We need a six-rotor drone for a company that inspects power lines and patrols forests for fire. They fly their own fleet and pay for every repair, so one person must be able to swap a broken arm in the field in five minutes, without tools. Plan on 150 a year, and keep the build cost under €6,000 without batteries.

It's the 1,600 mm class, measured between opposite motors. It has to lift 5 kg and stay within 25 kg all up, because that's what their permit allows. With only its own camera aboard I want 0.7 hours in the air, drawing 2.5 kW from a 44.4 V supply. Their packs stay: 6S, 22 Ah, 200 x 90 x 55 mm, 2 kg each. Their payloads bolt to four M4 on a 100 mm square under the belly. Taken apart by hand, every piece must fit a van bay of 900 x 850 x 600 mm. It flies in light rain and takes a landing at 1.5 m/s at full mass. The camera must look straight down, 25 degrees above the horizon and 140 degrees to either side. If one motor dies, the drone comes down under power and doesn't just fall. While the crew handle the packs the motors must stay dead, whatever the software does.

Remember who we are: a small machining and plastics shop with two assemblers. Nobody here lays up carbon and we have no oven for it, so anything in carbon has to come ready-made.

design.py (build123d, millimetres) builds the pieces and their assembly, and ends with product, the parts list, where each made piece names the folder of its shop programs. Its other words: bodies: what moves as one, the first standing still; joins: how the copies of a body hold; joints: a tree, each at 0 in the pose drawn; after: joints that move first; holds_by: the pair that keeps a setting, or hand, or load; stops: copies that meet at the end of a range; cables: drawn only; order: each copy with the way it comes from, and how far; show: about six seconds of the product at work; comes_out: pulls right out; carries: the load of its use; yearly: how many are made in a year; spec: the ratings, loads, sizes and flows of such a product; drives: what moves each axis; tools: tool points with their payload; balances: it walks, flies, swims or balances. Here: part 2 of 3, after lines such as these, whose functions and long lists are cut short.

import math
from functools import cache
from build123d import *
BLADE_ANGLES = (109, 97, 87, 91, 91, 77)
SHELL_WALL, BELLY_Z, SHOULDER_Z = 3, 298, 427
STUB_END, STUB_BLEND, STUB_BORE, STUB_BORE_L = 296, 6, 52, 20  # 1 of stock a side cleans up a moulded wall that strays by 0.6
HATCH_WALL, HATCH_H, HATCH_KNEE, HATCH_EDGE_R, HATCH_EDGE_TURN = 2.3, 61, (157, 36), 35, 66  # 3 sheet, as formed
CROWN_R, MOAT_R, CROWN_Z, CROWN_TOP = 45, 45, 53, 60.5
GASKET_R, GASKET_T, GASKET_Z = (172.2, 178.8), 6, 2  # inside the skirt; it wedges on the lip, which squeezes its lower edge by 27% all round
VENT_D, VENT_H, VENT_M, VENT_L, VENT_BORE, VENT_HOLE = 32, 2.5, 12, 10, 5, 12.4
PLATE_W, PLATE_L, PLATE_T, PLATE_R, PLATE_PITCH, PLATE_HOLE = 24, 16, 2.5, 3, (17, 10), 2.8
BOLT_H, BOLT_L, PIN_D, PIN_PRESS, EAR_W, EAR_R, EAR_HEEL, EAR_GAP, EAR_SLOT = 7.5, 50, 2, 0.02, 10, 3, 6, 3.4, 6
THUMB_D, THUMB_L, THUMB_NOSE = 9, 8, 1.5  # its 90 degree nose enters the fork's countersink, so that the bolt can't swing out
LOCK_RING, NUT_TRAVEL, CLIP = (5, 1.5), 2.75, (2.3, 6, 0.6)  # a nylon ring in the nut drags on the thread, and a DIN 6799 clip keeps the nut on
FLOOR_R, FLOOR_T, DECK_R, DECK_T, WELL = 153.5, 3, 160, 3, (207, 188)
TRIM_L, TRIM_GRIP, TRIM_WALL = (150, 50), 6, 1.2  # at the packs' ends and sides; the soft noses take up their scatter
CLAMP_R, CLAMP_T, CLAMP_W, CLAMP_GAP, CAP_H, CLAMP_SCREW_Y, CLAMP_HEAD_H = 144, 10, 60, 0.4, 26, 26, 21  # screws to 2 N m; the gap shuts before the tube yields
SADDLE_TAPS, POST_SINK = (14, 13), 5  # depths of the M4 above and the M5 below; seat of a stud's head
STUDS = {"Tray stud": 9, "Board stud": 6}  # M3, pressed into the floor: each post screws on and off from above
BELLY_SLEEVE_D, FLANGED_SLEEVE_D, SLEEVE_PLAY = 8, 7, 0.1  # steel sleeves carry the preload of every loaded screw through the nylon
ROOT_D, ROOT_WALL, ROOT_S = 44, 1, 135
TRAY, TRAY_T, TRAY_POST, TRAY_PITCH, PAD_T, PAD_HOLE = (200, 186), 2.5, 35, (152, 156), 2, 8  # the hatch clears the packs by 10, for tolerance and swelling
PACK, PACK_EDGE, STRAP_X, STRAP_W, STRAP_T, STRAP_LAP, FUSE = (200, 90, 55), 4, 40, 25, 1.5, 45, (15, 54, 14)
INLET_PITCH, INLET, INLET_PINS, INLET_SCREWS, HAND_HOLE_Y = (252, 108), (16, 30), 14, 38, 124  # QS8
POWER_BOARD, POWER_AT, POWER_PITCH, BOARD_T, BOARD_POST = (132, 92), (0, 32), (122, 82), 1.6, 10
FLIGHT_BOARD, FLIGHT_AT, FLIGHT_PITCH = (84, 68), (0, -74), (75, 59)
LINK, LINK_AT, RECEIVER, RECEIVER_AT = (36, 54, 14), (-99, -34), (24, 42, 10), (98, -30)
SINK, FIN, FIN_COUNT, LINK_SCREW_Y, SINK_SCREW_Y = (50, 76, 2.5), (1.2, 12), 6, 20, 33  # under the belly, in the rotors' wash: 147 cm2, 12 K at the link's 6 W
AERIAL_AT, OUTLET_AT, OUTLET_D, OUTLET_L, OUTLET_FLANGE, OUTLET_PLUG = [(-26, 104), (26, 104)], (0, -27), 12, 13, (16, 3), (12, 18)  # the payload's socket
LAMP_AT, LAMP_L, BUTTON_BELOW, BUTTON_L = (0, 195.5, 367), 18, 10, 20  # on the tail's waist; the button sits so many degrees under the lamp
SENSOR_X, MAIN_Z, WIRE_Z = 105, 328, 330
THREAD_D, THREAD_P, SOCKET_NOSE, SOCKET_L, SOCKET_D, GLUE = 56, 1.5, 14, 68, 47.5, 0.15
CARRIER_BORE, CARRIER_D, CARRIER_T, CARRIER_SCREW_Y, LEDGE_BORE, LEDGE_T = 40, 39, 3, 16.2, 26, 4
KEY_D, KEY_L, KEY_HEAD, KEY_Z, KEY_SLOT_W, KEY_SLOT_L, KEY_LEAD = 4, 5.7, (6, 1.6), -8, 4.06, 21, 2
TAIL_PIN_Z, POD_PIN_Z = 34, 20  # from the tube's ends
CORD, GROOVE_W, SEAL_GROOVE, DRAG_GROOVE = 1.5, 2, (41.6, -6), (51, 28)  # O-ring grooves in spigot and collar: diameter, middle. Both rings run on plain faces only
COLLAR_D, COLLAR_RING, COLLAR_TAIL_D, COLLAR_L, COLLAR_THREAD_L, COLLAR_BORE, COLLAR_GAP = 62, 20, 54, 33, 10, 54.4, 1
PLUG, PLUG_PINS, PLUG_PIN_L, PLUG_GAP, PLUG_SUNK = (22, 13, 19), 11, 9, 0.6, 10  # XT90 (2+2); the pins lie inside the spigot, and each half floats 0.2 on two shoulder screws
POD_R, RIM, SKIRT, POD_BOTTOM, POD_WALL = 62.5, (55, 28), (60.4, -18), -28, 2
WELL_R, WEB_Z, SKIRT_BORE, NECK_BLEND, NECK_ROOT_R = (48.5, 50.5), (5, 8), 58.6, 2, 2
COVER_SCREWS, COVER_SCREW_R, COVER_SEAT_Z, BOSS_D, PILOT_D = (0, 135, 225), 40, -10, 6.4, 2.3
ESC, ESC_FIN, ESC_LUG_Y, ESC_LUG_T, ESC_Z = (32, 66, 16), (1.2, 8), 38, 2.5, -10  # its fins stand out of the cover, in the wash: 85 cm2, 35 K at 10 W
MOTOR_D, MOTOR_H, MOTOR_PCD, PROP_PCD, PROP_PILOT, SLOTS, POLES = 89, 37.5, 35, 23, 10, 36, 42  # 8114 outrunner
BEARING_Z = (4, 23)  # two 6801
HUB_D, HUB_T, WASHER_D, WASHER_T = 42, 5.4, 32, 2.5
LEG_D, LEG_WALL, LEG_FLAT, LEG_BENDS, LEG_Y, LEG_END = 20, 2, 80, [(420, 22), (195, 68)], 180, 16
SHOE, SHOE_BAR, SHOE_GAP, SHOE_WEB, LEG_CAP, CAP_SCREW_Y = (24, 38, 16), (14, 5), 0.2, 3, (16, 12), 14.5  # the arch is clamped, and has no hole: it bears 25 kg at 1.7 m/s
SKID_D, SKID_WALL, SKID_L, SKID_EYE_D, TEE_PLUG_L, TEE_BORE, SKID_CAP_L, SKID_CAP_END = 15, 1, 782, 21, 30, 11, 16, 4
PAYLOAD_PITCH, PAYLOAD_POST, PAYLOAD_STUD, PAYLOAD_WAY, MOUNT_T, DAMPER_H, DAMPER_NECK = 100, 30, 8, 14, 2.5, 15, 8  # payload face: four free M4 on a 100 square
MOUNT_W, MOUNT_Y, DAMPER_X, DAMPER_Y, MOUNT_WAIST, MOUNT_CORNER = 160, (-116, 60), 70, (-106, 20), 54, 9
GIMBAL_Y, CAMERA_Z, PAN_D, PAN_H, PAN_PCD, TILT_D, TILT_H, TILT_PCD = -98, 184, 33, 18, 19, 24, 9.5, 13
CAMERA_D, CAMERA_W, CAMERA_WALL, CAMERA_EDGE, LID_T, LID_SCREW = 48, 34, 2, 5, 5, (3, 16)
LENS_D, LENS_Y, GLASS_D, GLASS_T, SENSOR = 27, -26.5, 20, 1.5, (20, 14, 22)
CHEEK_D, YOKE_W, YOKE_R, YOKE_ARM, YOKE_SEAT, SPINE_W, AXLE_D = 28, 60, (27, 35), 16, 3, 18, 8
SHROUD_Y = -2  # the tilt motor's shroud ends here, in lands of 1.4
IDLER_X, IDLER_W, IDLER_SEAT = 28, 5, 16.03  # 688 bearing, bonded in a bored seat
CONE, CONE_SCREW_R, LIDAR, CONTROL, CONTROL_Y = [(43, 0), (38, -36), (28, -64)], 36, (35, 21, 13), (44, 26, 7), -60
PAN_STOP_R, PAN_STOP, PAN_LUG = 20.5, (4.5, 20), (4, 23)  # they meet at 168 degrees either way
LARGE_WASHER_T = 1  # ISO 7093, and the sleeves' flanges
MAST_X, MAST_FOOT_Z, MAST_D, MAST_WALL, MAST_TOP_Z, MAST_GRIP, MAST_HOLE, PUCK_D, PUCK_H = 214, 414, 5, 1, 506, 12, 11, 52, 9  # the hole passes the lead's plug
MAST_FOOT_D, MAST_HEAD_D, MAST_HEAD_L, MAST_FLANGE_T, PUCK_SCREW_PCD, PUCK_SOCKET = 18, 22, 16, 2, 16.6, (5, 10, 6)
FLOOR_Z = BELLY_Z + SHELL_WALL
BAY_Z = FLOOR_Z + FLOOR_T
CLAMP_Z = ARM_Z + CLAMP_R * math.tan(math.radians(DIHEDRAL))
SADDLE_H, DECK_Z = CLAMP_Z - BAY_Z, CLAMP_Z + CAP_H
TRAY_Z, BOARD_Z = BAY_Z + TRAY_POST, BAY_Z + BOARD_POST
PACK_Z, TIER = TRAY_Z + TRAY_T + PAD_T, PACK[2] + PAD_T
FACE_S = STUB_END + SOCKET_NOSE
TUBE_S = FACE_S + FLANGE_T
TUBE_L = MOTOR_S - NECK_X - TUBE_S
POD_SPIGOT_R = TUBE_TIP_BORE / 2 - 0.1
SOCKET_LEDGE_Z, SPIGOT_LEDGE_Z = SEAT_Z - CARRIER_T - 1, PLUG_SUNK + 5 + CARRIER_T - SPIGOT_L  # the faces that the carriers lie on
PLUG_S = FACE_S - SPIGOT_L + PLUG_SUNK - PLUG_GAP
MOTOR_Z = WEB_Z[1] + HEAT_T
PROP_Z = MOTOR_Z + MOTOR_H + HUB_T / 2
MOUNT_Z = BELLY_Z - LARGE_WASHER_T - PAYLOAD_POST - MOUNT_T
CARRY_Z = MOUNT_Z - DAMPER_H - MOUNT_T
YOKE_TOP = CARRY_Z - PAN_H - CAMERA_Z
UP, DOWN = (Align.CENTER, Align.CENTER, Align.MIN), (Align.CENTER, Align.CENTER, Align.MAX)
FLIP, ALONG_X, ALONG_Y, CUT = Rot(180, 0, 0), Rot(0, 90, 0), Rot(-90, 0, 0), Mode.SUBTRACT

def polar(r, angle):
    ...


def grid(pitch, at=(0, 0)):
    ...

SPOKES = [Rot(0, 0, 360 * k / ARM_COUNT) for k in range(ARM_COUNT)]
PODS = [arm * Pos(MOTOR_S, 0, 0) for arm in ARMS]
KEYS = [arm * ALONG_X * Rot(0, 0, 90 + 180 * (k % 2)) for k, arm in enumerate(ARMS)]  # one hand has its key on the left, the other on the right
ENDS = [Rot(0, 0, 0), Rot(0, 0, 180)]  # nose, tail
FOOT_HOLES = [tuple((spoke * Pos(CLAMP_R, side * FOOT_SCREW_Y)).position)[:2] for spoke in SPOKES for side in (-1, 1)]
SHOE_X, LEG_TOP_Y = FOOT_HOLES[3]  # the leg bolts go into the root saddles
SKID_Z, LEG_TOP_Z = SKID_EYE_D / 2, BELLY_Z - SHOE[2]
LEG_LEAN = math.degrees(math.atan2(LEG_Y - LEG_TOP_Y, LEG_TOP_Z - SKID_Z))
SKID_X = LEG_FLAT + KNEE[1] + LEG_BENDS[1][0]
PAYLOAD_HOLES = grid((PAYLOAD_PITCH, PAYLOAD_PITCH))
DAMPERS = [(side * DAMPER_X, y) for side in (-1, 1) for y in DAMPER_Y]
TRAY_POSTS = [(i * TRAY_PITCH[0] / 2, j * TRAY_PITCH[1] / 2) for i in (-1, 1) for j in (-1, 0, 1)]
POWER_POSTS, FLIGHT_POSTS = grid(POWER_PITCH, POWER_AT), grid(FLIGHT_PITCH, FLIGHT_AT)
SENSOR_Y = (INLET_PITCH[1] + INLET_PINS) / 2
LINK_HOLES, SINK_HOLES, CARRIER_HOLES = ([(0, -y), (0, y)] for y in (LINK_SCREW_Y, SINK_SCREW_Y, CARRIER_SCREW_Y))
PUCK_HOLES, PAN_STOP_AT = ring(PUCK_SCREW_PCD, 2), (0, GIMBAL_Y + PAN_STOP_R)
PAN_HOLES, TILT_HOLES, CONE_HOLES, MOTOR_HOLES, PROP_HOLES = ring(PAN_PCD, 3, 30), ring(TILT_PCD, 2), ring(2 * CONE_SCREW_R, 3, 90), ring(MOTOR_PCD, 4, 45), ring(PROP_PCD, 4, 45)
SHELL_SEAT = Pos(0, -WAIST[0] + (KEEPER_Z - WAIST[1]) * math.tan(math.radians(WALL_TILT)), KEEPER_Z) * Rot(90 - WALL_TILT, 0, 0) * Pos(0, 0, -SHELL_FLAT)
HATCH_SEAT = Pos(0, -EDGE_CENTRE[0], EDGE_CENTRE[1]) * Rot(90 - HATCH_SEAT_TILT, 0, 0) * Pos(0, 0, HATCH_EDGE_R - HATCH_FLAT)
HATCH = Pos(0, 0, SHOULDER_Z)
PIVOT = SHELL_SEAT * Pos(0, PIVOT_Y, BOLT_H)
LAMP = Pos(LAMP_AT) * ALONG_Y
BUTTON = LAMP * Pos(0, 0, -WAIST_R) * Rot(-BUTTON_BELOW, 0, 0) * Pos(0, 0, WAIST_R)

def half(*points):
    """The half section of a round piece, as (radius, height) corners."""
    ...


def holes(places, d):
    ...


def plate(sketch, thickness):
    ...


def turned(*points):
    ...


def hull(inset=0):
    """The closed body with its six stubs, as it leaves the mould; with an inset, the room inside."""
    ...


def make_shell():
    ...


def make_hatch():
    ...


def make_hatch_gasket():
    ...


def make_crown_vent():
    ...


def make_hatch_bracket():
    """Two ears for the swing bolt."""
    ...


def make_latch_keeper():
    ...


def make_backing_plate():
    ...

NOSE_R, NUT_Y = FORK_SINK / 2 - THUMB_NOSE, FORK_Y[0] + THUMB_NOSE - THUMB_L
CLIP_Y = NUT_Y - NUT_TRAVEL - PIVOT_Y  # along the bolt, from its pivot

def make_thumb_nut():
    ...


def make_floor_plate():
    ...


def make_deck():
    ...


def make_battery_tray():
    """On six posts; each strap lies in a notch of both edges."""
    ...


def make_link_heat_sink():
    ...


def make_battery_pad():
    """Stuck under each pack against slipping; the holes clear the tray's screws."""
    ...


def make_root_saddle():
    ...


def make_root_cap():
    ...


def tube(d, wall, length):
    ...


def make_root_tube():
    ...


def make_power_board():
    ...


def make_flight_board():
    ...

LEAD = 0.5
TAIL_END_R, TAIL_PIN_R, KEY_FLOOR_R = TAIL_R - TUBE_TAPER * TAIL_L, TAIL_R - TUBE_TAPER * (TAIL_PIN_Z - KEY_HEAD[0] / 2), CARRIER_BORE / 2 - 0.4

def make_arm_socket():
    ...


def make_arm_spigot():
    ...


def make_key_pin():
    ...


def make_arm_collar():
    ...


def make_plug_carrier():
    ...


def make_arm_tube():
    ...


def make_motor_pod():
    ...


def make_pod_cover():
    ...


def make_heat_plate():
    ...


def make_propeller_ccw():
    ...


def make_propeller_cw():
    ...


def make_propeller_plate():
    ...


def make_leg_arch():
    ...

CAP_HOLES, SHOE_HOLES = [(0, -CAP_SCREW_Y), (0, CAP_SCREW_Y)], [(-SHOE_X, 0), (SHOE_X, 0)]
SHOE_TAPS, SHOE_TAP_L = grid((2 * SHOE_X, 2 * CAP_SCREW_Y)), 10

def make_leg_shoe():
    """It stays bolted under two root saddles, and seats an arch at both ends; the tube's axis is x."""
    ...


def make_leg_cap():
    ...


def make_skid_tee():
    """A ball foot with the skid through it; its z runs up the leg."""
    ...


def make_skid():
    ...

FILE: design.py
# ======== Belly mount, camera, altimeter and mast

def mount_outline(back):
    """A waisted plate with an ear at each damper."""
    front, ear = MOUNT_Y[0], DAMPER_Y[0] - MOUNT_Y[0]
    right = [(MOUNT_W / 2, front), (MOUNT_W / 2, DAMPER_Y[0] + ear), (MOUNT_WAIST, DAMPER_Y[0] + 3 * ear), (MOUNT_WAIST, DAMPER_Y[1] - 3 * ear), (MOUNT_W / 2, DAMPER_Y[1] - ear), (MOUNT_W / 2, DAMPER_Y[1] + ear), (MOUNT_WAIST + 4, back)]
    with BuildSketch() as outline:
        Polygon(*right, *((-x, y) for x, y in reversed(right)), align=None)
        fillet(outline.vertices(), MOUNT_CORNER)
        add(holes(DAMPERS, DAMPER_NECK), mode=CUT)
    return outline.sketch


def make_payload_plate():
    with BuildSketch() as outline:
        add(mount_outline(MOUNT_Y[1]))
        with Locations((-PAYLOAD_PITCH / 2, -PAYLOAD_PITCH / 2), (PAYLOAD_PITCH / 2, -PAYLOAD_PITCH / 2)):
            Circle(9)
        fillet([v for v in outline.vertices() if abs(abs(v.X) - MOUNT_WAIST) < 0.1 and abs(v.Y + PAYLOAD_PITCH / 2) < 10], 4)
        add(holes(PAYLOAD_HOLES, 4.5), mode=CUT)
        with Locations(OUTLET_AT):
            RectangleRounded(70, 130, 14, mode=CUT)
    return plate(outline.sketch, MOUNT_T)


def make_gimbal_plate():
    with BuildSketch() as outline:
        add(mount_outline(CONE[0][0] + 3))
        add(holes(PAYLOAD_HOLES, PAYLOAD_WAY), mode=CUT)  # a payload's spacers and a driver pass
        fillet([v for v in outline.vertices() if min(math.dist((v.X, v.Y), p) for p in PAYLOAD_HOLES) < PAYLOAD_WAY / 2 + 0.1], 1)
        add(holes([PAN_STOP_AT, *((x, y + GIMBAL_Y) for x, y in PAN_HOLES)], PLATE_HOLE), mode=CUT)
        add(holes([(0, GIMBAL_Y)], 8), mode=CUT)
        add(holes(CONE_HOLES, 3.4), mode=CUT)
        Circle(24, mode=CUT)
    return plate(outline.sketch, MOUNT_T)


def make_altimeter_housing():
    (top_r, _), middle, (low_r, low_z) = CONE
    with BuildPart() as housing:
        with BuildSketch(Plane.XZ):
            with BuildLine():
                ThreePointArc(*CONE)
                Polyline((low_r, low_z), (0, low_z), (0, low_z + 2), (low_r - 1.2, low_z + 2))
                ThreePointArc((low_r - 1.2, low_z + 2), (middle[0] - 1.8, middle[1]), (top_r - 1.8, 0))
                Line((top_r - 1.8, 0), (top_r, 0))
            make_face()
        revolve(axis=Axis.Z)
        with PolarLocations(CONE_SCREW_R + 1.5, 3, 90):
            Box(8.6, 7, 12, align=DOWN)
        with Locations(*CONE_HOLES):
            Cylinder(PILOT_D / 2, 12, align=DOWN, mode=CUT)
        with Locations((0, 0, low_z)):
            Box(LIDAR[0] + 4, LIDAR[1] + 4, 6, align=UP)
            with Locations((0, 0, 2)):
                Box(LIDAR[0] + 0.4, LIDAR[1] + 0.4, 6, align=UP, mode=CUT)
            with GridLocations(14, 0, 2, 1):
                Cylinder(5.5, 6, align=UP, mode=CUT)
    return housing.part


def make_camera_yoke():
    # The fork is rigid, with no roll motor behind the camera
    inner = CAMERA_W / 2 + 1
    with BuildPart() as yoke:
        with BuildSketch(Plane.YZ):  # the spine, from the pan motor down behind the camera
            Circle(YOKE_R[1] - 0.5)
            Circle(YOKE_R[0] + 0.5, mode=CUT)
            Rectangle(YOKE_W, YOKE_W, align=Align.MIN, mode=Mode.INTERSECT)
        extrude(amount=SPINE_W / 2, both=True)
        with Locations((0, 0, YOKE_TOP)):
            Cylinder(PAN_D / 2 - 0.5, YOKE_TOP - YOKE_R[0] - 1, align=DOWN)
            Box(*PAN_LUG, PAN_LUG[0], align=(Align.CENTER, Align.MAX, Align.MAX))  # meets the pan stop
        with BuildSketch() as fork:
            Rectangle(YOKE_W, YOKE_R[1], align=(Align.CENTER, Align.MIN))
            fillet(fork.vertices().group_by(Axis.Y)[-1], 18)
            RectangleRounded(2 * inner, 2 * YOKE_R[0], 3, mode=CUT)
        extrude(amount=YOKE_ARM / 2, both=True)
        with Locations([Rot(0, side * 90, 0) * Pos(0, 0, inner) for side in (-1, 1)]):
            Cylinder(CHEEK_D / 2, YOKE_W / 2 - inner, align=UP)
        with BuildSketch(Plane.YZ):  # the tilt motor slides in from the front
            with Locations((-TILT_D / 2, 0)):
                SlotCenterToCenter(TILT_D, TILT_D + 1)
            with Locations((SHROUD_Y, 0)):
                Rectangle(CHEEK_D, CHEEK_D, align=(Align.MAX, Align.CENTER))
        extrude(amount=CAMERA_W / 2 + TILT_H, mode=CUT)
        extrude(Plane.YZ * holes(TILT_HOLES, 2.3), YOKE_W / 2, mode=CUT)
        extrude(Plane.YZ * holes([(0, 0)], 4), YOKE_W / 2, mode=CUT)
        with Locations(Pos(-YOKE_W / 2, 0, 0) * ALONG_X):  # seat of the 688 bearing
            Cylinder(IDLER_SEAT / 2, YOKE_W / 2 - IDLER_X + IDLER_W, align=UP, mode=CUT)
            Cylinder(6.8, YOKE_W / 2, align=UP, mode=CUT)
        with Locations([(x, y, YOKE_TOP) for x, y in PAN_HOLES]):
            Cylinder(PLATE_HOLE / 2, YOKE_SEAT, align=DOWN, mode=CUT)
            with Locations((0, 0, -YOKE_SEAT)):
                Cylinder(2.7, YOKE_TOP - YOKE_ARM, align=DOWN, mode=CUT)
        with Locations((0, 0, YOKE_TOP)):  # cable way
            Cylinder(4, 10, align=DOWN, mode=CUT)
        with Locations(Pos(0, 0, YOKE_TOP - 6.5) * ALONG_Y):
            Cylinder(3, PAN_D, align=UP, mode=CUT)
    return yoke.part


def camera_drum():
    with BuildPart() as drum:
        with Locations(ALONG_X):
            Cylinder(CAMERA_D / 2, CAMERA_W)
        fillet(drum.edges().filter_by(GeomType.CIRCLE), CAMERA_EDGE - 0.5)
    return drum.part


LID_X = LID_T - CAMERA_W / 2
LID_HOLES = [(LID_SCREW[0], side * LID_SCREW[1]) for side in (-1, 1)]


def make_camera_shell():
    floor = CAMERA_W / 2 - CAMERA_WALL - 1
    with BuildPart() as shell:
        add(camera_drum())
        split(bisect_by=Plane.YZ.offset(LID_X))
        with BuildSketch(Plane.XZ):
            RectangleRounded(-2 * LID_X - 0.4, LENS_D, 8)
        extrude(amount=-LENS_Y)
        with BuildSketch(Plane.YZ.offset(LID_X)):
            Circle(CAMERA_D / 2 - CAMERA_WALL)
        extrude(amount=floor - LID_X, mode=CUT)
        with BuildSketch(Plane.YZ.offset(floor)):  # two rails hold the sensor
            with Locations([(LID_SCREW[0], side * (SENSOR[2] / 2 + 0.1 + 5.5)) for side in (-1, 1)]):
                Rectangle(10, 11)
        extrude(amount=LID_X + 1.5 - floor)
        with Locations(Pos(0, LENS_Y, 0) * ALONG_Y):
            Cylinder(GLASS_D / 2 + 0.1, GLASS_T, align=UP, mode=CUT)
            Cylinder(GLASS_D / 2 - 2, 10, align=UP, mode=CUT)
        extrude(Plane.YZ * holes(TILT_HOLES, 2.3), CAMERA_W, mode=CUT)
        extrude(Plane.YZ.offset(LID_X) * holes(LID_HOLES, 1.7), 9, mode=CUT)
    return shell.part


def make_camera_lid():
    with BuildPart() as lid:
        add(camera_drum())
        split(bisect_by=Plane.YZ.offset(LID_X), keep=Keep.BOTTOM)
        with Locations(Pos(LID_X, 0, 0) * ALONG_X):
            Cylinder(CAMERA_D / 2 - CAMERA_WALL - 0.2, 1.5, align=UP)
        with Locations(ALONG_X):
            Cylinder(AXLE_D / 2 + 0.05, CAMERA_W, mode=CUT)
        extrude(Plane.YZ * holes(LID_HOLES, 2.5), -CAMERA_W, mode=CUT)
        extrude(Plane.YZ.offset(LID_X - 0.5) * holes(LID_HOLES, 4.8), -LID_T, mode=CUT)
    return lid.part


AXLE_L, AXLE_BORE = IDLER_X + LID_X + 1, 4
AXLE = [(AXLE_D / 2 + 0.8, -1.5), (AXLE_D / 2 + 0.8, 0), (AXLE_D / 2, 0), (AXLE_D / 2, AXLE_L - LEAD), (AXLE_D / 2 - LEAD, AXLE_L)]


def make_tilt_axle():
    return turned(*AXLE, (AXLE_BORE / 2, AXLE_L), (AXLE_BORE / 2, -1.5))


def make_mast_foot():
    """Its sole follows the stub that it is bonded to."""
    with BuildPart() as foot:
        revolve(half((0, 0), (MAST_HOLE / 2 + 0.5, 0), (MAST_FOOT_D / 2, -5), (MAST_FOOT_D / 2, -20), (0, -20)), Axis.Z)
        add(Pos(-MAST_X, 0, 0.1 - MAST_FOOT_Z) * hull(), mode=CUT)
        Cylinder(MAST_HOLE / 2 - GLUE, 18, align=DOWN)
        Cylinder(MAST_D / 2 + 0.1, MAST_GRIP, align=DOWN, mode=CUT)
        Cylinder(MAST_D / 2 - MAST_WALL, 20, align=DOWN, mode=CUT)
    return foot.part


MAST_L = MAST_TOP_Z - MAST_HEAD_L + MAST_GRIP - (MAST_FOOT_Z - MAST_GRIP)


def make_mast():
    return tube(MAST_D, MAST_WALL, MAST_L)


MAST_HEAD = [(MAST_D / 2 + 1, -MAST_HEAD_L), (MAST_D / 2 + 1.5, 0.5 - MAST_HEAD_L), (MAST_D / 2 + 1.5, -4), (MAST_D / 2 + 3, -MAST_FLANGE_T), (MAST_HEAD_D / 2, -MAST_FLANGE_T), (MAST_HEAD_D / 2, 0)]


def make_mast_head():
    with BuildPart() as head:
        revolve(half(*MAST_HEAD, (MAST_D / 2 - MAST_WALL, 0), (MAST_D / 2 - MAST_WALL, MAST_GRIP - MAST_HEAD_L), (MAST_D / 2 + 0.05, MAST_GRIP - MAST_HEAD_L), (MAST_D / 2 + 0.05, -MAST_HEAD_L)), Axis.Z)
        extrude(holes(PUCK_HOLES, PLATE_HOLE), -MAST_FLANGE_T, mode=CUT)
    return head.part


# ======== Bought parts

def screw_head(d, head_d, head_h, length, button=False):
    key = {2: 1.5, 2.5: 2, 3: 2.5, 4: 3, 5: 4}[d] * (0.8 if button else 1)
    with BuildPart() as screw:
        with BuildSketch(Plane.XZ):
            with BuildLine():
                crown = (0.2 * head_d + 0.15, head_h) if button else (head_d / 2 - 0.1 * d, head_h)
                rim = (head_d / 2, 0.15 * head_h if button else 0.9 * head_h)
                Polyline(crown, (0, head_h), (0, -length), (0.38 * d, -length), (d / 2, 0.12 * d - length), (d / 2, 0), (head_d / 2, 0), rim)
                RadiusArc(rim, crown, -0.6 * head_d) if button else Line(rim, crown)
            make_face()
        revolve(axis=Axis.Z)
        with BuildSketch(Plane.XY.offset(head_h)):
            RegularPolygon(key / 2, 6, major_radius=False)
        extrude(amount=-0.55 * head_h, mode=CUT)
    return screw.part


def countersunk_screw(d, length):
    head_r = 1.12 * d
    with BuildPart() as screw:
        revolve(half((0, 0), (head_r, 0), (d / 2, d / 2 - head_r), (d / 2, 0.1 * d - length), (0.4 * d, -length), (0, -length)), Axis.Z)
        with BuildSketch():
            RegularPolygon(d / 3, 6, major_radius=False)
        extrude(amount=-0.4 * d, mode=CUT)
    return screw.part


@cache
def make_screw(name):
    standard, size = name.split()
    d, length = (float(v) for v in size.lstrip("M").split("x"))
    if standard == "ISO4762":
        return screw_head(d, {2: 3.8, 2.5: 4.5, 3: 5.5, 4: 7}[d], d, length)
    if standard == "ISO10642":
        return countersunk_screw(d, length)
    if standard == "ISO7380":
        return screw_head(d, {2.5: 4.7, 3: 5.7, 4: 7.6, 5: 9.5}[d], {2.5: 1.4}.get(d, 0.55 * d), length, button=True)
    return turned((0, 0.83 * d), (0.62 * d, 0.83 * d), (0.95 * d, 0.48 * d), (0.95 * d, 0), (d / 2, 0), (d / 2, 0.8 * d - length), (0.1 * d, -length), (0, -length))


def make_hexagon(flats, height, d, depth=None):
    """A nut, or a standoff tapped that deep from each end."""
    with BuildPart() as part:
        with BuildSketch():
            RegularPolygon(flats / 2, 6, major_radius=False, rotation=30)
        extrude(amount=height)
        with Locations((0, 0, 0), (0, 0, height - (depth or height))):
            Cylinder(d / 2, depth or height, align=UP, mode=CUT)
    return part.part


def make_stud(length):
    """Its flush head and knurl are pressed into the floor plate from below."""
    return turned((0, 0), (POST_SINK / 2, 0), (1.73, POST_SINK / 2 - 1.73), (1.73, FLOOR_T - 0.2), (1.5, FLOOR_T - 0.2), (1.5, length - 0.3), (1.2, length), (0, length))


def make_payload_stud():
    with BuildPart() as stud:
        with BuildSketch():
            RegularPolygon(3.5, 6, major_radius=False, rotation=30)
        extrude(amount=-PAYLOAD_STUD)
        Cylinder(2, PAYLOAD_STUD, align=UP)
        with Locations((0, 0, -PAYLOAD_STUD)):
            Cylinder(2, PAYLOAD_STUD - 1.5, align=UP, mode=CUT)
    return stud.part


def make_flanged_sleeve(length):
    return turned((2.15, LARGE_WASHER_T), (6, LARGE_WASHER_T), (6, 0), (FLANGED_SLEEVE_D / 2, 0), (FLANGED_SLEEVE_D / 2, 0.3 - length), (FLANGED_SLEEVE_D / 2 - 0.3, -length), (2.15, -length))


def make_carrier_screw():
    """Its origin is on the ledge that its shoulder bears on."""
    with BuildPart() as screw:
        add(Pos(0, 0, CARRIER_T + 0.05) * screw_head(2.5, 5.5, 1.8, CARRIER_T + 0.05 + LEDGE_T))
        Cylinder(1.5, CARRIER_T + 0.05, align=UP)
    return screw.part


def make_pan_stop():
    return turned((0, -PAN_STOP[1]), (PAN_STOP[0] / 2, -PAN_STOP[1]), (PAN_STOP[0] / 2, 0), (1.25, 0), (1.25, -6), (0, -6))


def make_clip():
    groove, outside, thick = CLIP
    with BuildSketch() as outline:
        Circle(outside / 2)
        Circle(groove / 2, mode=CUT)
        Rectangle(outside, 0.84 * groove, align=(Align.MIN, Align.CENTER), mode=CUT)
    return plate(outline.sketch, thick)


def make_dowel(d, length):
    return turned((0, 0), (0.4 * d, 0), (d / 2, 0.1 * d), (d / 2, length - 0.1 * d), (0.4 * d, length), (0, length))


def make_o_ring(bore):
    with BuildPart() as part:
        Torus((bore + CORD) / 2, CORD / 2)
    return part.part


def make_ring(inside, outside, width):
    return tube(outside, (outside - inside) / 2, width)


def make_box(size, radius):
    with BuildSketch() as outline:
        RectangleRounded(*size[:2], radius)
    return plate(outline.sketch, size[2])


def make_motor_base():
    with BuildPart() as base:
        revolve(half((8.5, 9), (10.5, 9), (10.5, 0), (38, 0), (38, 3), (22, 3), (22, 7.5), (13.5, 7.5), (13.5, 19), (27, 19), (27, 22), (13.5, 22), (13.5, 28), (10.5, 28), (10.5, 23), (8.5, 23)), Axis.Z)
        with PolarLocations(30, 5, 100, 260, endpoint=True):
            Cylinder(6, 3, align=UP, mode=CUT)
        with PolarLocations(20, 6):
            with Locations((0, 0, 19)):
                Cylinder(4.5, 3, align=UP, mode=CUT)
        with Locations(*MOTOR_HOLES):
            Cylinder(2, 6.5, align=UP, mode=CUT)
    return base.part


def make_motor_stator():
    with BuildSketch(Plane.XY.offset(10)) as lamination:
        Circle(40.5)
        Circle(39, mode=CUT)
        with PolarLocations(40, SLOTS, 180 / SLOTS):
            Rectangle(4, 1.6, mode=CUT)
        with PolarLocations(34, SLOTS):
            Rectangle(11, 2.4)
        Circle(29.5)
        Circle(27, mode=CUT)
    return plate(lamination.sketch, 14)


def make_motor_windings():
    with BuildPart() as windings:
        with BuildSketch(Plane.XY.offset(7.5)):
            Circle(31.5)
            Circle(29.6, mode=CUT)
            with PolarLocations(34.7, SLOTS):
                Rectangle(8, 5)
        extrude(amount=19)
        with BuildSketch(Plane.XY.offset(10)):
            with PolarLocations(34, SLOTS):
                Rectangle(12, 2.4)
        extrude(amount=14, mode=CUT)
    return windings.part


def make_motor_magnets():
    with BuildSketch(Plane.XY.offset(10)) as poles:
        Circle(43)
        Circle(42.6, mode=CUT)
        with PolarLocations(41.8, POLES):
            Rectangle(1.9, 5)
    return plate(poles.sketch, 14)


def make_motor_bell():
    r = MOTOR_D / 2
    with BuildPart() as bell:
        revolve(half((0, 2.5), (7.2, 2.5), (7.2, BEARING_Z[0]), (6, BEARING_Z[0]), (6, 28), (7.2, 28), (7.2, 29.5), (17, 29.5), (18, 31), (41, 28.5), (43, 27), (43, 6), (r, 6), (r, 29), (r - 2, 31),
                     (19, 34), (17, MOTOR_H), (PROP_PILOT / 2 - 0.02, MOTOR_H), (PROP_PILOT / 2 - 0.02, MOTOR_H + 6.5), (PROP_PILOT / 2 - 0.5, MOTOR_H + 7), (0, MOTOR_H + 7)), Axis.Z)
        with BuildSketch(Plane.XY.offset(27.5)) as vents:
            Circle(39.5)
            Circle(22, mode=CUT)
            with PolarLocations(30, 6):
                Rectangle(24, 6, mode=CUT)
            fillet(vents.vertices(), 3)
        extrude(amount=10, mode=CUT)
        with Locations([(x, y, MOTOR_H) for x, y in PROP_HOLES]):
            Cylinder(1.5, 7, align=DOWN, mode=CUT)
    return bell.part


def make_speed_controller():
    with BuildPart() as case:
        add(Pos(0, 0, -ESC[2]) * make_box(ESC, 3))
        with BuildSketch():
            SlotCenterToCenter(2 * ESC_LUG_Y, 9, rotation=90)
            add(holes([(0, -ESC_LUG_Y), (0, ESC_LUG_Y)], 3.2), mode=CUT)
        extrude(amount=-ESC_LUG_T)
        with Locations((0, 0, -ESC[2])):
            with GridLocations(4.4, 0, 7, 1):
                Box(ESC_FIN[0], ESC[1] - 4, ESC_FIN[1], align=DOWN)
    return case.part


def make_data_link():
    with BuildPart() as case:
        add(make_box(LINK, 3))
        extrude(holes(LINK_HOLES, 3), 5, mode=CUT)
    return case.part


def make_arm_plug(male):
    with BuildPart() as plug:
        add(Pos(0, 0, 0 if male else -PLUG[2]) * make_box(PLUG, 2))
        for places, d in (([(-PLUG_PINS / 2, 0), (PLUG_PINS / 2, 0)], 4.5), ([(0, -3.5), (0, 3.5)], 1)):
            extrude(holes(places, d), -PLUG_PIN_L if male else -PLUG_PIN_L - 1, mode=Mode.ADD if male else CUT)
    return plug.part


def make_battery_inlet():
    with BuildPart() as inlet:
        add(Pos(0, 0, -12) * make_box((*INLET, 21), 2))
        add(Pos(0, 0, -4) * make_box((INLET[0], INLET_SCREWS + 8, 4), 4))
        add(Pos(0, 0, 1) * make_box((INLET[0] - 2.4, INLET[1] - 2.4, 8), 1), mode=CUT)
        extrude(holes([(0, -INLET_SCREWS / 2), (0, INLET_SCREWS / 2)], 3), -4, mode=CUT)
    return inlet.part


def make_battery_plug():
    with BuildPart() as plug:
        add(Pos(0, 0, 1) * make_box((INLET[0] - 2.36, INLET[1] - 2.36, 8), 1))
        add(Pos(0, 0, 9) * make_box((*INLET, 14), 2))
    return plug.part


def make_battery_pack():
    with BuildPart() as pack:
        Box(*PACK, align=UP)
        fillet(pack.edges(), PACK_EDGE)
    return pack.part


def strap_bight(width, depth):
    """Webbing round three sides, open toward +z."""
    with BuildPart() as strap:
        with BuildSketch(Plane.YZ) as profile:
            with Locations((0, -STRAP_T)):
                Rectangle(width + 2 * STRAP_T, depth + STRAP_T, align=(Align.CENTER, Align.MIN))
            fillet(profile.vertices().group_by(Axis.Y)[0], STRAP_T)
            Rectangle(width, depth, align=(Align.CENTER, Align.MIN), mode=CUT)
        extrude(amount=STRAP_W / 2, both=True)
    return strap.part


def make_battery_strap():
    """Bonded under the tray; its two ends stand up beside the packs."""
    return strap_bight(2 * PACK[1], TRAY_T + 2 * TIER - PACK_EDGE)


def make_closing_strap():
    return strap_bight(2 * (PACK[1] + STRAP_T), STRAP_LAP + PACK_EDGE)


def make_edge_trim(nose, length):
    with BuildPart() as trim:
        with BuildSketch(Plane.XZ) as profile:
            with Locations((-nose, DECK_T / 2)):
                Rectangle(nose + TRIM_GRIP, DECK_T + 2 * TRIM_WALL, align=(Align.MIN, Align.CENTER))
            fillet(profile.vertices().group_by(Axis.X)[0], 2)
            Rectangle(TRIM_GRIP, DECK_T, align=Align.MIN, mode=CUT)
        extrude(amount=length / 2, both=True)
    return trim.part


def make_current_sensor():
    with BuildPart() as sensor:
        Box(8, 22, MAIN_Z - BAY_Z, align=UP)
        with Locations(Pos(0, 0, MAIN_Z - BAY_Z) * ALONG_X):
            Cylinder(11, 8)
            Cylinder(6, 8, mode=CUT)
    return sensor.part


def make_panel_part(d, length, head_d, head_h):
    """A push button or lamp with a threaded barrel."""
    return turned((0, -length), (d / 2, -length), (d / 2, 0), (head_d / 2, 0), (head_d / 2, head_h / 2), (head_d / 2 - 1.5, head_h), (0, head_h))


def make_aerial():
    return turned((0, -12), (3, -12), (3, 0), (5, 0), (5, 12), (4, 14), (3.5, 58), (2, 60), (0, 60))


def make_payload_socket():
    (flange_d, flange_t), r = OUTLET_FLANGE, OUTLET_D / 2
    return turned((0, OUTLET_L), (r, OUTLET_L), (r, 0), (flange_d / 2, 0), (flange_d / 2, -flange_t), (r - 1.5, -flange_t), (r - 1.5, 5), (0, 5))


def make_payload_plug():
    (d, length), face, r = OUTLET_PLUG, -OUTLET_FLANGE[1], OUTLET_D / 2 - 1.48
    return turned((0, 4.5), (r - 0.5, 4.5), (r, 4), (r, face), (d / 2, face), (d / 2, face - length + 5), (d / 2 - 2, face - length), (0, face - length))


def make_rubber_post():
    with BuildPart() as post:
        Cylinder(4, BOARD_POST, align=UP)
        with Locations((0, 0, 0), (0, 0, BOARD_POST - 4)):
            Cylinder(1.5, 4, align=UP, mode=CUT)
    return post.part


def make_damper():
    neck, top = DAMPER_NECK / 2, DAMPER_H / 2
    with BuildPart() as damper:
        with BuildSketch(Plane.XZ):
            with BuildLine():
                ThreePointArc((5.5, -top), (8.5, 0), (5.5, top))
                Polyline((5.5, top), (neck, top), (neck, top + MOUNT_T), (5.5, top + MOUNT_T), (4.5, top + MOUNT_T + 2), (2.5, top + MOUNT_T + 2), (2.5, top - 2), (6, 2), (6, 0))
                Polyline((5.5, -top), (neck, -top), (neck, -top - MOUNT_T), (5.5, -top - MOUNT_T), (4.5, -top - MOUNT_T - 2), (2.5, -top - MOUNT_T - 2), (2.5, 2 - top), (6, -2), (6, 0))
            make_face()
        revolve(axis=Axis.Z)
    return damper.part


def make_gimbal_motor_half(d, height, bore, places, thread):
    """Stator or rotor of a hollow gimbal motor, its mounting face on z = 0."""
    with BuildPart() as part:
        add(make_ring(bore, d, height))
        extrude(holes(places, thread), 3.6, mode=CUT)
    return part.part


def make_camera_module():
    with BuildPart() as module:
        with Locations((0, LID_SCREW[0], 0)):
            Box(*SENSOR)
        with Locations(ALONG_Y):
            Cylinder(7, 19, align=DOWN)
    return module.part


def make_swing_bolt():
    with BuildPart() as bolt:
        with Locations(ALONG_Y):
            Cylinder(1.5, BOLT_L, align=DOWN)
        with Locations(ALONG_Y * Pos(0, 0, CLIP_Y - CLIP[2] - 0.05)):
            add(make_ring(CLIP[0], CLIP[1], CLIP[2] + 0.05), mode=CUT)
        with Locations(ALONG_X):
            Cylinder(EAR_R, 3.1)
            Cylinder(PIN_D / 2 + 0.05, 4, mode=CUT)
    return bolt.part


def make_skid_cap():
    with BuildPart() as cap:
        Cylinder(SKID_EYE_D / 2, SKID_CAP_L, align=UP)
        fillet(cap.edges().sort_by(Axis.Z)[-1], 4)
        Cylinder(SKID_D / 2, SKID_CAP_L - SKID_CAP_END, align=UP, mode=CUT)
    return cap.part


def make_satellite_receiver():
    with BuildPart() as puck:
        Cylinder(PUCK_D / 2, PUCK_H, align=UP)
        chamfer(puck.edges().sort_by(Axis.Z)[0], 4, 8)
        fillet(puck.edges().sort_by(Axis.Z)[-1], 3)
        Box(*PUCK_SOCKET, align=UP, mode=CUT)  # the lead plugs in here
        extrude(holes(PUCK_HOLES, 2.5), 5, mode=CUT)
    return puck.part


# ======== Where the copies stand

def on(places, *local):
    return [place * spot for place in places for spot in local]


def level(points, z, turn=Location()):
    return [Pos(x, y, z) * turn for x, y in points]


MOTORS = on(PODS, Pos(0, 0, MOTOR_Z))
ROTORS = [pod * Rot(0, 0, angle) for pod, angle in zip(PODS, BLADE_ANGLES)]
CLAMPS = on(SPOKES, Pos(CLAMP_R, 0, CLAMP_Z))
SEATS, HATCH_SEATS = on(ENDS, SHELL_SEAT), on([HATCH * end for end in ENDS], HATCH_SEAT)
INLETS = level(grid(INLET_PITCH), DECK_Z)
PACKS = on(ENDS, Pos(0, PACK[1] / 2, PACK_Z), Pos(0, -PACK[1] / 2, PACK_Z + TIER))
SHOES = level([(0, -LEG_TOP_Y), (0, LEG_TOP_Y)], LEG_TOP_Z)
LEG_CAPS = on(SHOES, *level(SHOE_HOLES, 0, FLIP))
SINK_PLACE = Pos(*LINK_AT, BELLY_Z)
CARRIERS = on(KEYS, Pos(0, 0, STUB_END + SOCKET_LEDGE_Z), Pos(0, 0, FACE_S + SPIGOT_LEDGE_Z) * FLIP)
KEY_PINS = on(KEYS, Pos(STUB_BORE / 2 - GLUE, 0, STUB_END + KEY_Z) * ALONG_X,
              *(end * Pos(r, 0, TUBE_S + z) * ALONG_X for r, z in ((TAIL_PIN_R, TAIL_PIN_Z), (POD_SPIGOT_R, TUBE_L - POD_PIN_Z)) for end in ENDS))  # five an arm
NUTS = on(SEATS, Pos(0, NUT_Y, BOLT_H) * ALONG_Y)

TEES = on(ENDS, *level([(-SKID_X, -LEG_Y), (SKID_X, -LEG_Y)], SKID_Z, Rot(-LEG_LEAN, 0, 0)))
SKID_ENDS = [Pos(side * SKID_X, 0, SKID_Z) * end * ALONG_Y * Pos(0, 0, SKID_L / 2 - SKID_CAP_L + SKID_CAP_END) for side in (-1, 1) for end in ENDS]
GIMBAL, CAMERA = Pos(0, GIMBAL_Y, CARRY_Z), Pos(0, GIMBAL_Y, CAMERA_Z)
TILT_FACE = CAMERA * Pos(CAMERA_W / 2 + TILT_H, 0, 0) * Rot(0, -90, 0) * Rot(0, 0, 90)
IDLER = CAMERA * Pos(-IDLER_X, 0, 0) * ALONG_X
LEG_BOLT_HOLES = [p for p in FOOT_HOLES if abs(abs(p[1]) - LEG_TOP_Y) < 0.1]
SADDLE_HOLES = [p for p in FOOT_HOLES if p not in LEG_BOLT_HOLES]
LIDAR_Z = CARRY_Z + CONE[2][1] + 2

# name: standard and size, places. Machine screws go in with medium threadlocker; the fitting screws, which pass through ASA, with sealant instead
SCREWS = {
    "Fitting screw": ("ISO7380 M2.5x8", on(SEATS + HATCH_SEATS, *level(grid(PLATE_PITCH), PLATE_T))),
    "Board screw": ("ISO7380 M3x5", level(POWER_POSTS + FLIGHT_POSTS, BOARD_Z + BOARD_T)),
    "Tray screw": ("ISO10642 M3x8", level(TRAY_POSTS, TRAY_Z + TRAY_T)),
    "Inlet screw": ("ISO7380 M3x8", on(INLETS, *level([(0, -INLET_SCREWS / 2), (0, INLET_SCREWS / 2)], DECK_T))),
    "Saddle screw": ("ISO7380 M5x16", level(SADDLE_HOLES, BELLY_Z - LARGE_WASHER_T, FLIP)),
    "Clamp screw": ("ISO4762 M4x40", on(CLAMPS, *level([(0, -CLAMP_SCREW_Y), (0, CLAMP_SCREW_Y)], CAP_H + DECK_T))),
    "Leg bolt": ("ISO7380 M5x20", level(LEG_BOLT_HOLES, BELLY_Z - SHOE_WEB, FLIP)),
    "Leg cap screw": ("ISO7380 M4x20", on(LEG_CAPS, *level(CAP_HOLES, LEG_CAP[1]))),
    "Heat sink screw": ("ISO7380 M3x10", on([SINK_PLACE], *level(SINK_HOLES, SHELL_WALL + FLOOR_T))),
    "Link screw": ("ISO7380 M3x6", on([SINK_PLACE], *level(LINK_HOLES, -SINK[2], FLIP))),
    "Receiver screw": ("ISO7380 M2.5x6", on([Pos(MAST_X, 0, MAST_TOP_Z)], *level(PUCK_HOLES, -MAST_FLANGE_T, FLIP))),
    "Pan stop screw": ("ISO7380 M2.5x6", level([PAN_STOP_AT], CARRY_Z + MOUNT_T)),
    "Payload top screw": ("ISO7380 M4x16", level(PAYLOAD_HOLES, BAY_Z + LARGE_WASHER_T)),
    "Motor screw": ("ISO7380 M4x12", on(PODS, *level(MOTOR_HOLES, WEB_Z[0] - LARGE_WASHER_T, FLIP))),
    "Controller screw": ("TAPPING 2.9x9.5", on(PODS, *level([(0, -ESC_LUG_Y), (0, ESC_LUG_Y)], ESC_Z - ESC_LUG_T, FLIP))),
    "Cover screw": ("TAPPING 2.9x9.5", on(PODS, *level([polar(COVER_SCREW_R, a) for a in COVER_SCREWS], COVER_SEAT_Z - POD_WALL, FLIP))),
    "Propeller screw": ("ISO4762 M3x14", on(ROTORS, *level(PROP_HOLES, PROP_Z + HUB_T / 2 + WASHER_T))),
    "Altimeter screw": ("TAPPING 2.9x9.5", level(CONE_HOLES, CARRY_Z + MOUNT_T)),
    "Pan stator screw": ("ISO7380 M2.5x5", on([GIMBAL], *level(PAN_HOLES, MOUNT_T))),
    "Pan rotor screw": ("ISO4762 M2.5x6", on([CAMERA], *level(PAN_HOLES, YOKE_TOP - YOKE_SEAT, FLIP))),
    "Tilt stator screw": ("ISO4762 M2x6", [CAMERA * Pos(YOKE_W / 2, y, z) * ALONG_X for y, z in TILT_HOLES]),
    "Tilt rotor screw": ("ISO4762 M2x6", [CAMERA * Pos(CAMERA_W / 2 - CAMERA_WALL - 1, y, z) * Rot(0, -90, 0) for y, z in TILT_HOLES]),
    "Lid screw": ("TAPPING 2.2x6.5", [CAMERA * Pos(LID_X - 0.5, y, z) * Rot(0, -90, 0) for y, z in LID_HOLES]),
}


def copies(part, places):
    return [place * part for place in places]


def screws(name):
    return copies(make_screw(SCREWS[name][0]), SCREWS[name][1])


if __name__ == "__main__":
    assembly = Compound(children=[
        Location() * make_shell(),  # Shell-1
        HATCH * Pos(0, 0, GASKET_Z) * make_hatch_gasket(),  # Hatch gasket-1
        HATCH * make_hatch(),  # Hatch-1
        HATCH * Pos(0, 0, CROWN_TOP) * make_crown_vent(),  # Crown vent-1
        HATCH * Pos(0, 0, CROWN_TOP - HATCH_WALL) * FLIP * make_hexagon(18, 6, VENT_M),  # Vent nut-1
        HATCH * Pos(0, 0, CROWN_TOP - VENT_L) * FLIP * plate(holes([(0, 0)], 10), 0.3),  # Vent membrane-1
        *copies(make_hatch_bracket(), HATCH_SEATS),  # Hatch bracket
        *copies(make_latch_keeper(), SEATS),  # Latch keeper
        *copies(make_backing_plate(), on(SEATS, Pos(0, 0, -SHELL_WALL - PLATE_T)) + on(HATCH_SEATS, Pos(0, 0, -HATCH_WALL - PLATE_T))),  # Backing plate
        *copies(make_dowel(PIN_D, EAR_W), on(ENDS, PIVOT * ALONG_X * Pos(0, 0, -EAR_W / 2))),  # Pivot pin
        *copies(make_swing_bolt(), on(ENDS, PIVOT)),  # Swing bolt
        *copies(make_thumb_nut(), NUTS),  # Thumb nut
        *copies(make_ring(3, *LOCK_RING), NUTS),  # Nut locking ring
        *copies(make_clip(), on(ENDS, PIVOT * ALONG_Y * Pos(0, 0, CLIP_Y - CLIP[2]))),  # Nut clip
        Pos(0, 0, FLOOR_Z) * make_floor_plate(),  # Floor plate-1
        *copies(make_root_saddle(), CLAMPS),  # Root saddle
        *copies(make_root_cap(), CLAMPS),  # Root cap
        *copies(make_root_tube(), on(KEYS, Pos(0, 0, ROOT_S))),  # Root tube
        Pos(0, 0, DECK_Z) * make_deck(),  # Deck-1
        *copies(make_hexagon(5.5, TRAY_POST, 3, 8), level(TRAY_POSTS, BAY_Z)),  # Tray post
        *copies(make_hexagon(5.5, BOARD_POST, 3), level(POWER_POSTS, BAY_Z)),  # Board post
        *copies(make_rubber_post(), level(FLIGHT_POSTS, BAY_Z)),  # Rubber post
        *copies(make_stud(STUDS["Tray stud"]), level(TRAY_POSTS, FLOOR_Z)),  # Tray stud
        *copies(make_stud(STUDS["Board stud"]), level(POWER_POSTS + FLIGHT_POSTS, FLOOR_Z)),  # Board stud
        Pos(*POWER_AT, BOARD_Z) * make_power_board(),  # Power board-1
        Pos(*FLIGHT_AT, BOARD_Z) * make_flight_board(),  # Flight board-1
        SINK_PLACE * make_data_link(),  # Data link-1
        SINK_PLACE * make_link_heat_sink(),  # Link heat sink-1
        Pos(*RECEIVER_AT, BAY_Z) * make_box(RECEIVER, 2),  # Control receiver-1
        *copies(make_current_sensor(), level([(SENSOR_X, SENSOR_Y), (-SENSOR_X, SENSOR_Y)], BAY_Z)),  # Current sensor
        *copies(make_aerial(), level(AERIAL_AT, BELLY_Z, FLIP)),  # Aerial
        *copies(make_hexagon(10, 3, 6), level(AERIAL_AT, BAY_Z)),  # Aerial nut
        Pos(*OUTLET_AT, BELLY_Z) * make_payload_socket(),  # Payload socket-1
        Pos(*OUTLET_AT, BAY_Z) * make_hexagon(18, 6, OUTLET_D),  # Socket nut-1
        Pos(*OUTLET_AT, BELLY_Z) * make_payload_plug(),  # Payload plug-1
        LAMP * make_panel_part(8, LAMP_L, 11, 4),  # Tail lamp-1
        LAMP * Pos(0, 0, -SHELL_WALL - 0.3) * FLIP * make_hexagon(13, 4, 8),  # Lamp nut-1
        BUTTON * make_panel_part(12, BUTTON_L, 15, 3),  # Arming button-1
        BUTTON * Pos(0, 0, -SHELL_WALL - 0.4) * FLIP * make_hexagon(18, 6, 12),  # Button nut-1
        Pos(0, 0, TRAY_Z) * make_battery_tray(),  # Battery tray-1
        *copies(make_battery_pad(), on(PACKS, Pos(0, 0, -PAD_T))),  # Battery pad
        *copies(make_edge_trim((WELL[0] - PACK[0]) / 2, TRIM_L[0]), on(ENDS, Pos(WELL[0] / 2, 0, DECK_Z))),  # Edge trim
        *copies(make_edge_trim(WELL[1] / 2 - PACK[1], TRIM_L[1]), on(ENDS, Pos(0, WELL[1] / 2, DECK_Z) * Rot(0, 0, 90))),  # Side trim
        *copies(make_box(FUSE, 3), on(ENDS, Pos(INLET_PITCH[0] / 2, 0, BAY_Z))),  # Main fuse
        *copies(make_battery_pack(), PACKS),  # Battery pack
        *copies(make_battery_strap(), level([(-STRAP_X, 0), (STRAP_X, 0)], TRAY_Z)),  # Battery strap
        *copies(make_closing_strap(), level([(-STRAP_X, 0), (STRAP_X, 0)], PACK_Z + TIER + PACK[2], FLIP)),  # Closing strap
        *copies(make_battery_inlet(), INLETS),  # Battery inlet
        *copies(make_battery_plug(), INLETS),  # Battery plug
        *copies(make_arm_socket(), on(KEYS, Pos(0, 0, STUB_END))),  # Arm socket
        *copies(make_arm_spigot(), on(KEYS, Pos(0, 0, FACE_S))),  # Arm spigot
        *copies(make_arm_collar(), on(KEYS, Pos(0, 0, STUB_END + COLLAR_GAP))),  # Arm collar
        *copies(make_key_pin(), KEY_PINS),  # Key pin
        *copies(make_o_ring(41), on(KEYS, Pos(0, 0, FACE_S + SEAL_GROOVE[1]))),  # Spigot seal
        *copies(make_o_ring(48), on(KEYS, Pos(0, 0, STUB_END + COLLAR_GAP + DRAG_GROOVE[1]))),  # Collar drag ring
        *copies(make_plug_carrier(), CARRIERS),  # Plug carrier
        *copies(make_carrier_screw(), on(CARRIERS, *level(CARRIER_HOLES, 0))),  # Carrier screw
        *copies(make_arm_plug(False), on(KEYS, Pos(0, 0, PLUG_S))),  # Body connector
        *copies(make_arm_plug(True), on(KEYS, Pos(0, 0, PLUG_S + PLUG_GAP))),  # Arm connector
        *copies(make_arm_tube(), on(KEYS, Pos(0, 0, TUBE_S))),  # Arm tube
        *copies(make_motor_pod(), PODS),  # Motor pod
        *copies(make_pod_cover(), PODS),  # Pod cover
        *copies(make_heat_plate(), on(PODS, Pos(0, 0, WEB_Z[1]))),  # Heat plate
        *copies(make_speed_controller(), on(PODS, Pos(0, 0, ESC_Z))),  # Speed controller
        *copies(make_motor_base(), MOTORS),  # Motor base
        *copies(make_motor_stator(), MOTORS),  # Motor stator
        *copies(make_motor_windings(), MOTORS),  # Motor windings
        *copies(make_ring(15.2, 21, 5), on(MOTORS, *(Pos(0, 0, z) for z in BEARING_Z))),  # Motor bearing outer ring
        *copies(make_ring(12, 14.9, 5), on(MOTORS, *(Pos(0, 0, z) for z in BEARING_Z))),  # Motor bearing inner ring
        *copies(make_motor_magnets(), on(ROTORS, Pos(0, 0, MOTOR_Z))),  # Motor magnets
        *copies(make_motor_bell(), on(ROTORS, Pos(0, 0, MOTOR_Z))),  # Motor bell
        *copies(make_propeller_ccw(), on(ROTORS[0::2], Pos(0, 0, PROP_Z))),  # Propeller CCW
        *copies(make_propeller_cw(), on(ROTORS[1::2], Pos(0, 0, PROP_Z))),  # Propeller CW
        *copies(make_propeller_plate(), on(ROTORS, Pos(0, 0, PROP_Z + HUB_T / 2))),  # Propeller plate
        *copies(make_leg_arch(), on(ENDS, Pos(0, -LEG_TOP_Y, LEG_TOP_Z) * Rot(-LEG_LEAN, 0, 0))),  # Leg arch
        *copies(make_leg_shoe(), SHOES),  # Leg shoe
        *copies(make_leg_cap(), LEG_CAPS),  # Leg cap
        *copies(make_skid_tee(), TEES),  # Skid tee
        *copies(make_skid(), level([(-SKID_X, -SKID_L / 2), (SKID_X, -SKID_L / 2)], SKID_Z, ALONG_Y)),  # Skid
        *copies(make_skid_cap(), SKID_ENDS),  # Skid cap
        *copies(make_hexagon(7, PAYLOAD_POST, 4, 10), level(PAYLOAD_HOLES, MOUNT_Z + MOUNT_T)),  # Payload post
        Pos(0, 0, MOUNT_Z) * make_payload_plate(),  # Payload plate-1
        *copies(make_payload_stud(), level(PAYLOAD_HOLES, MOUNT_Z)),  # Payload stud
        *copies(make_damper(), level(DAMPERS, MOUNT_Z - DAMPER_H / 2)),  # Damper
        Pos(0, 0, CARRY_Z) * make_gimbal_plate(),  # Gimbal plate-1
        Pos(*PAN_STOP_AT, CARRY_Z) * make_pan_stop(),  # Pan stop-1
        Pos(0, CONTROL_Y, CARRY_Z + MOUNT_T) * make_box(CONTROL, 2),  # Gimbal controller-1
        Pos(0, 0, CARRY_Z) * make_altimeter_housing(),  # Altimeter housing-1
        Pos(0, 0, LIDAR_Z) * make_box(LIDAR, 3),  # Altimeter-1
        GIMBAL * Rot(0, 180, 0) * make_gimbal_motor_half(PAN_D - 1, 5.8, 6, PAN_HOLES, 2.5),  # Pan stator-1
        GIMBAL * Pos(0, 0, -PAN_H) * make_gimbal_motor_half(PAN_D, PAN_H - 6, 6, PAN_HOLES, 2.5),  # Pan rotor-1
        CAMERA * make_camera_yoke(),  # Camera yoke-1
        TILT_FACE * make_gimbal_motor_half(TILT_D - 1, 4.3, 3, TILT_HOLES, 2),  # Tilt stator-1
        TILT_FACE * Pos(0, 0, TILT_H) * FLIP * make_gimbal_motor_half(TILT_D, TILT_H - 4.5, 3, TILT_HOLES, 2),  # Tilt rotor-1
        IDLER * make_ring(10.9, 16, IDLER_W),  # Tilt bearing outer ring-1
        IDLER * make_ring(AXLE_D, 10.6, IDLER_W),  # Tilt bearing inner ring-1
        IDLER * make_tilt_axle(),  # Tilt axle-1
        CAMERA * make_camera_shell(),  # Camera shell-1
        CAMERA * make_camera_lid(),  # Camera lid-1
        CAMERA * make_camera_module(),  # Camera module-1
        CAMERA * Pos(0, LENS_Y, 0) * ALONG_Y * plate(holes([(0, 0)], GLASS_D), GLASS_T),  # Camera window-1
        Pos(MAST_X, 0, MAST_FOOT_Z) * make_mast_foot(),  # Mast foot-1
        Pos(MAST_X, 0, MAST_FOOT_Z - MAST_GRIP) * make_mast(),  # Mast-1
        Pos(MAST_X, 0, MAST_TOP_Z) * make_mast_head(),  # Mast head-1
        Pos(MAST_X, 0, MAST_TOP_Z) * make_satellite_receiver(),  # Satellite receiver-1
        *copies(make_flanged_sleeve(WEB_Z[1] - WEB_Z[0]), on(PODS, *level(MOTOR_HOLES, WEB_Z[0], FLIP))),  # Motor sleeve
        *copies(make_flanged_sleeve(SHELL_WALL + FLOOR_T), level(PAYLOAD_HOLES, BAY_Z)),  # Payload sleeve
        *copies(make_ring(5.3, BELLY_SLEEVE_D, SHELL_WALL + FLOOR_T), level(FOOT_HOLES, BELLY_Z)),  # Belly sleeve
        *copies(make_ring(4.3, 12, LARGE_WASHER_T), level(PAYLOAD_HOLES, BELLY_Z, FLIP)),  # Payload washer
        *copies(make_ring(5.3, 15, LARGE_WASHER_T), level(SADDLE_HOLES, BELLY_Z, FLIP)),  # Saddle washer
        *screws("Fitting screw"),  # Fitting screw
        *screws("Board screw"),  # Board screw
        *screws("Tray screw"),  # Tray screw
        *screws("Inlet screw"),  # Inlet screw
        *screws("Saddle screw"),  # Saddle screw
        *screws("Clamp screw"),  # Clamp screw
        *screws("Leg bolt"),  # Leg bolt
        *screws("Payload top screw"),  # Payload top screw
        *screws("Leg cap screw"),  # Leg cap screw
        *screws("Heat sink screw"),  # Heat sink screw
        *screws("Link screw"),  # Link screw
        *screws("Receiver screw"),  # Receiver screw
        *screws("Pan stop screw"),  # Pan stop screw
        *screws("Motor screw"),  # Motor screw
        *screws("Controller screw"),  # Controller screw
        *screws("Cover screw"),  # Cover screw
        *screws("Propeller screw"),  # Propeller screw
        *screws("Altimeter screw"),  # Altimeter screw
        *screws("Pan stator screw"),  # Pan stator screw
        *screws("Pan rotor screw"),  # Pan rotor screw
        *screws("Tilt stator screw"),  # Tilt stator screw
        *screws("Tilt rotor screw"),  # Tilt rotor screw
        *screws("Lid screw"),  # Lid screw
    ])


# ======== The product

def n(piece, *numbers):
    return [f"{piece}-{k}" for k in numbers]


def every(piece, count=None):
    return n(piece, *range(1, (count or len(SCREWS[piece][1])) + 1))


def of_arm(piece, k, each=1):
    return n(piece, *range(k * each + 1, (k + 1) * each + 1))


def at(place, *point):
    return tuple((place * Pos(*point)).position)


def along(place, *way):
    return tuple((place * Pos(*way)).position - place.position)


def thread(d, pitch, start, end, male=False):
    return {"male": male, "d": d, "pitch": pitch, "from": list(start), "to": list(end)}


def tapped(places, d, pitch, z0, z1):
    return [thread(d, pitch, (x, y, z0), (x, y, z1)) for x, y in places]


def made(name, material, finish, **more):
    return {name: {"folder": name.lower().replace(" ", "_"), "material": material, "finish": finish, **more}}


def bought(what, material, finish, grams, **more):
    return {"bought": what, "material": material, "finish": finish, "grams": grams, **more}


ALLOY, STRONG_ALLOY, LAMINATE, NYLON = "aluminium 6061-T6", "aluminium 7075-T6", "phenolic laminate", "PA6-GF30"
SATIN, ANODISED, CARBON, PLASTIC = "#1e1f22 paint", "black anodised", "#26272a plastic", "black plastic"
PROPELLER = "carbon propeller 30 x 10 inch, balanced, solid laminate hub for 10 mm pilot and four M3 on 23"
OUTLET = "sealed push-pull connector, 12 pins, 5 A, M12 barrel"
MOTOR = "brushless outrunner motor 8114, 100 KV, 36N42P, 12S, 50 A peak, on two 6801 bearings"
PAN_MOTOR, TILT_MOTOR = "hollow-shaft gimbal motor 33 x 18 with magnetic encoder, 12 V 3 W", "hollow-shaft gimbal motor 24 x 9.5 with magnetic encoder, 12 V 2 W"
AXIS = [(0, 0)]

PIECES = {
    **made("Shell", "PA6", SATIN), **made("Hatch", "ASA", SATIN), **made("Hatch gasket", "foam", "black rubber"),
    **made("Crown vent", ALLOY, "aluminium", threads=[thread(VENT_M, 1, (0, 0, -2), (0, 0, -VENT_L), True)]),
    **made("Hatch bracket", ALLOY, ANODISED), **made("Latch keeper", ALLOY, ANODISED),
    **made("Backing plate", ALLOY, "aluminium", threads=tapped(grid(PLATE_PITCH), 2.5, 0.45, 0, PLATE_T)),
    **made("Thumb nut", ALLOY, ANODISED, threads=tapped(AXIS, 3, 0.5, LOCK_RING[1], THUMB_L)),
    **made("Floor plate", LAMINATE, CARBON), **made("Deck", LAMINATE, CARBON), **made("Battery tray", LAMINATE, CARBON), **made("Battery pad", "foam", "black rubber"),
    **made("Root saddle", ALLOY, ANODISED), **made("Root cap", ALLOY, ANODISED), **made("Root tube", STRONG_ALLOY, ANODISED),
    **made("Power board", "FR4", "green"), **made("Flight board", "FR4", "green"), **made("Link heat sink", "aluminium 6063-T6", ANODISED, threads=tapped(SINK_HOLES, 3, 0.5, 0, -SINK[2])),
    **made("Arm socket", ALLOY, ANODISED, threads=[thread(THREAD_D, THREAD_P, (0, 0, SOCKET_NOSE), (0, 0, 0), True), *tapped(CARRIER_HOLES, 2.5, 0.45, SOCKET_LEDGE_Z, SOCKET_LEDGE_Z - LEDGE_T)]),
    **made("Arm spigot", ALLOY, ANODISED, threads=tapped(CARRIER_HOLES, 2.5, 0.45, SPIGOT_LEDGE_Z, SPIGOT_LEDGE_Z + LEDGE_T)),
    **made("Arm collar", ALLOY, ANODISED, threads=tapped(AXIS, THREAD_D, THREAD_P, 0, COLLAR_THREAD_L)), **made("Key pin", "stainless steel 303", "blackened steel"),
    **made("Plug carrier", LAMINATE, CARBON), **made("Motor pod", NYLON, SATIN), **made("Pod cover", NYLON, SATIN), **made("Heat plate", ALLOY, ANODISED), **made("Propeller plate", ALLOY, ANODISED),
    **made("Leg arch", STRONG_ALLOY, SATIN), **made("Leg shoe", ALLOY, ANODISED, threads=tapped(SHOE_TAPS, 4, 0.7, SHOE_GAP, SHOE_TAP_L)), **made("Leg cap", ALLOY, ANODISED),
    **made("Skid tee", ALLOY, ANODISED), **made("Skid", STRONG_ALLOY, SATIN),
    **made("Payload plate", LAMINATE, CARBON), **made("Gimbal plate", LAMINATE, CARBON), **made("Altimeter housing", "PA12", "#3a3b3e plastic"),
    **made("Camera yoke", "PA12", PLASTIC), **made("Camera shell", "PA12", PLASTIC), **made("Camera lid", "PA12", PLASTIC), **made("Tilt axle", ALLOY, "aluminium"),
    **made("Mast foot", "PA12", PLASTIC), **made("Mast", STRONG_ALLOY, ANODISED), **made("Mast head", ALLOY, ANODISED),
    **{name: {"bought": size, "finish": "stainless steel"} for name, (size, _) in SCREWS.items()},
    **{name: {"bought": "ISO4035 M12x1"} for name in ("Vent nut", "Button nut", "Socket nut")}, "Lamp nut": {"bought": "ISO4035 M8x0.75"}, "Aerial nut": {"bought": "ISO4035 M6x0.75"},
    "Pivot pin": {"bought": "ISO2338 2x10"}, "Nut clip": {"bought": "DIN6799 2.3"}, "Spigot seal": {"bought": "ORING 41x1.5"}, "Collar drag ring": {"bought": "ORING 48x1.5"},
    "Tilt bearing outer ring": {"bought": "BEARING 688"}, "Tilt bearing inner ring": {"bought": "BEARING 688"},
    "Arm tube": bought("roll-wrapped tapered carbon tube, 49 to 30.4 x 1.5, cut to length and cross-drilled", "carbon fibre", SATIN, 125),
    "Propeller CCW": bought(PROPELLER + ", anticlockwise", "carbon fibre", "#4a4e55 plastic", 116), "Propeller CW": bought(PROPELLER + ", clockwise", "carbon fibre", "#4a4e55 plastic", 116),
    "Motor sleeve": bought("flanged compression limiter for M4, 7 x 3, flange 12", "stainless steel", "stainless steel", 1.3),
    "Payload sleeve": bought("flanged compression limiter for M4, 7 x 6, flange 12", "stainless steel", "stainless steel", 1.9),
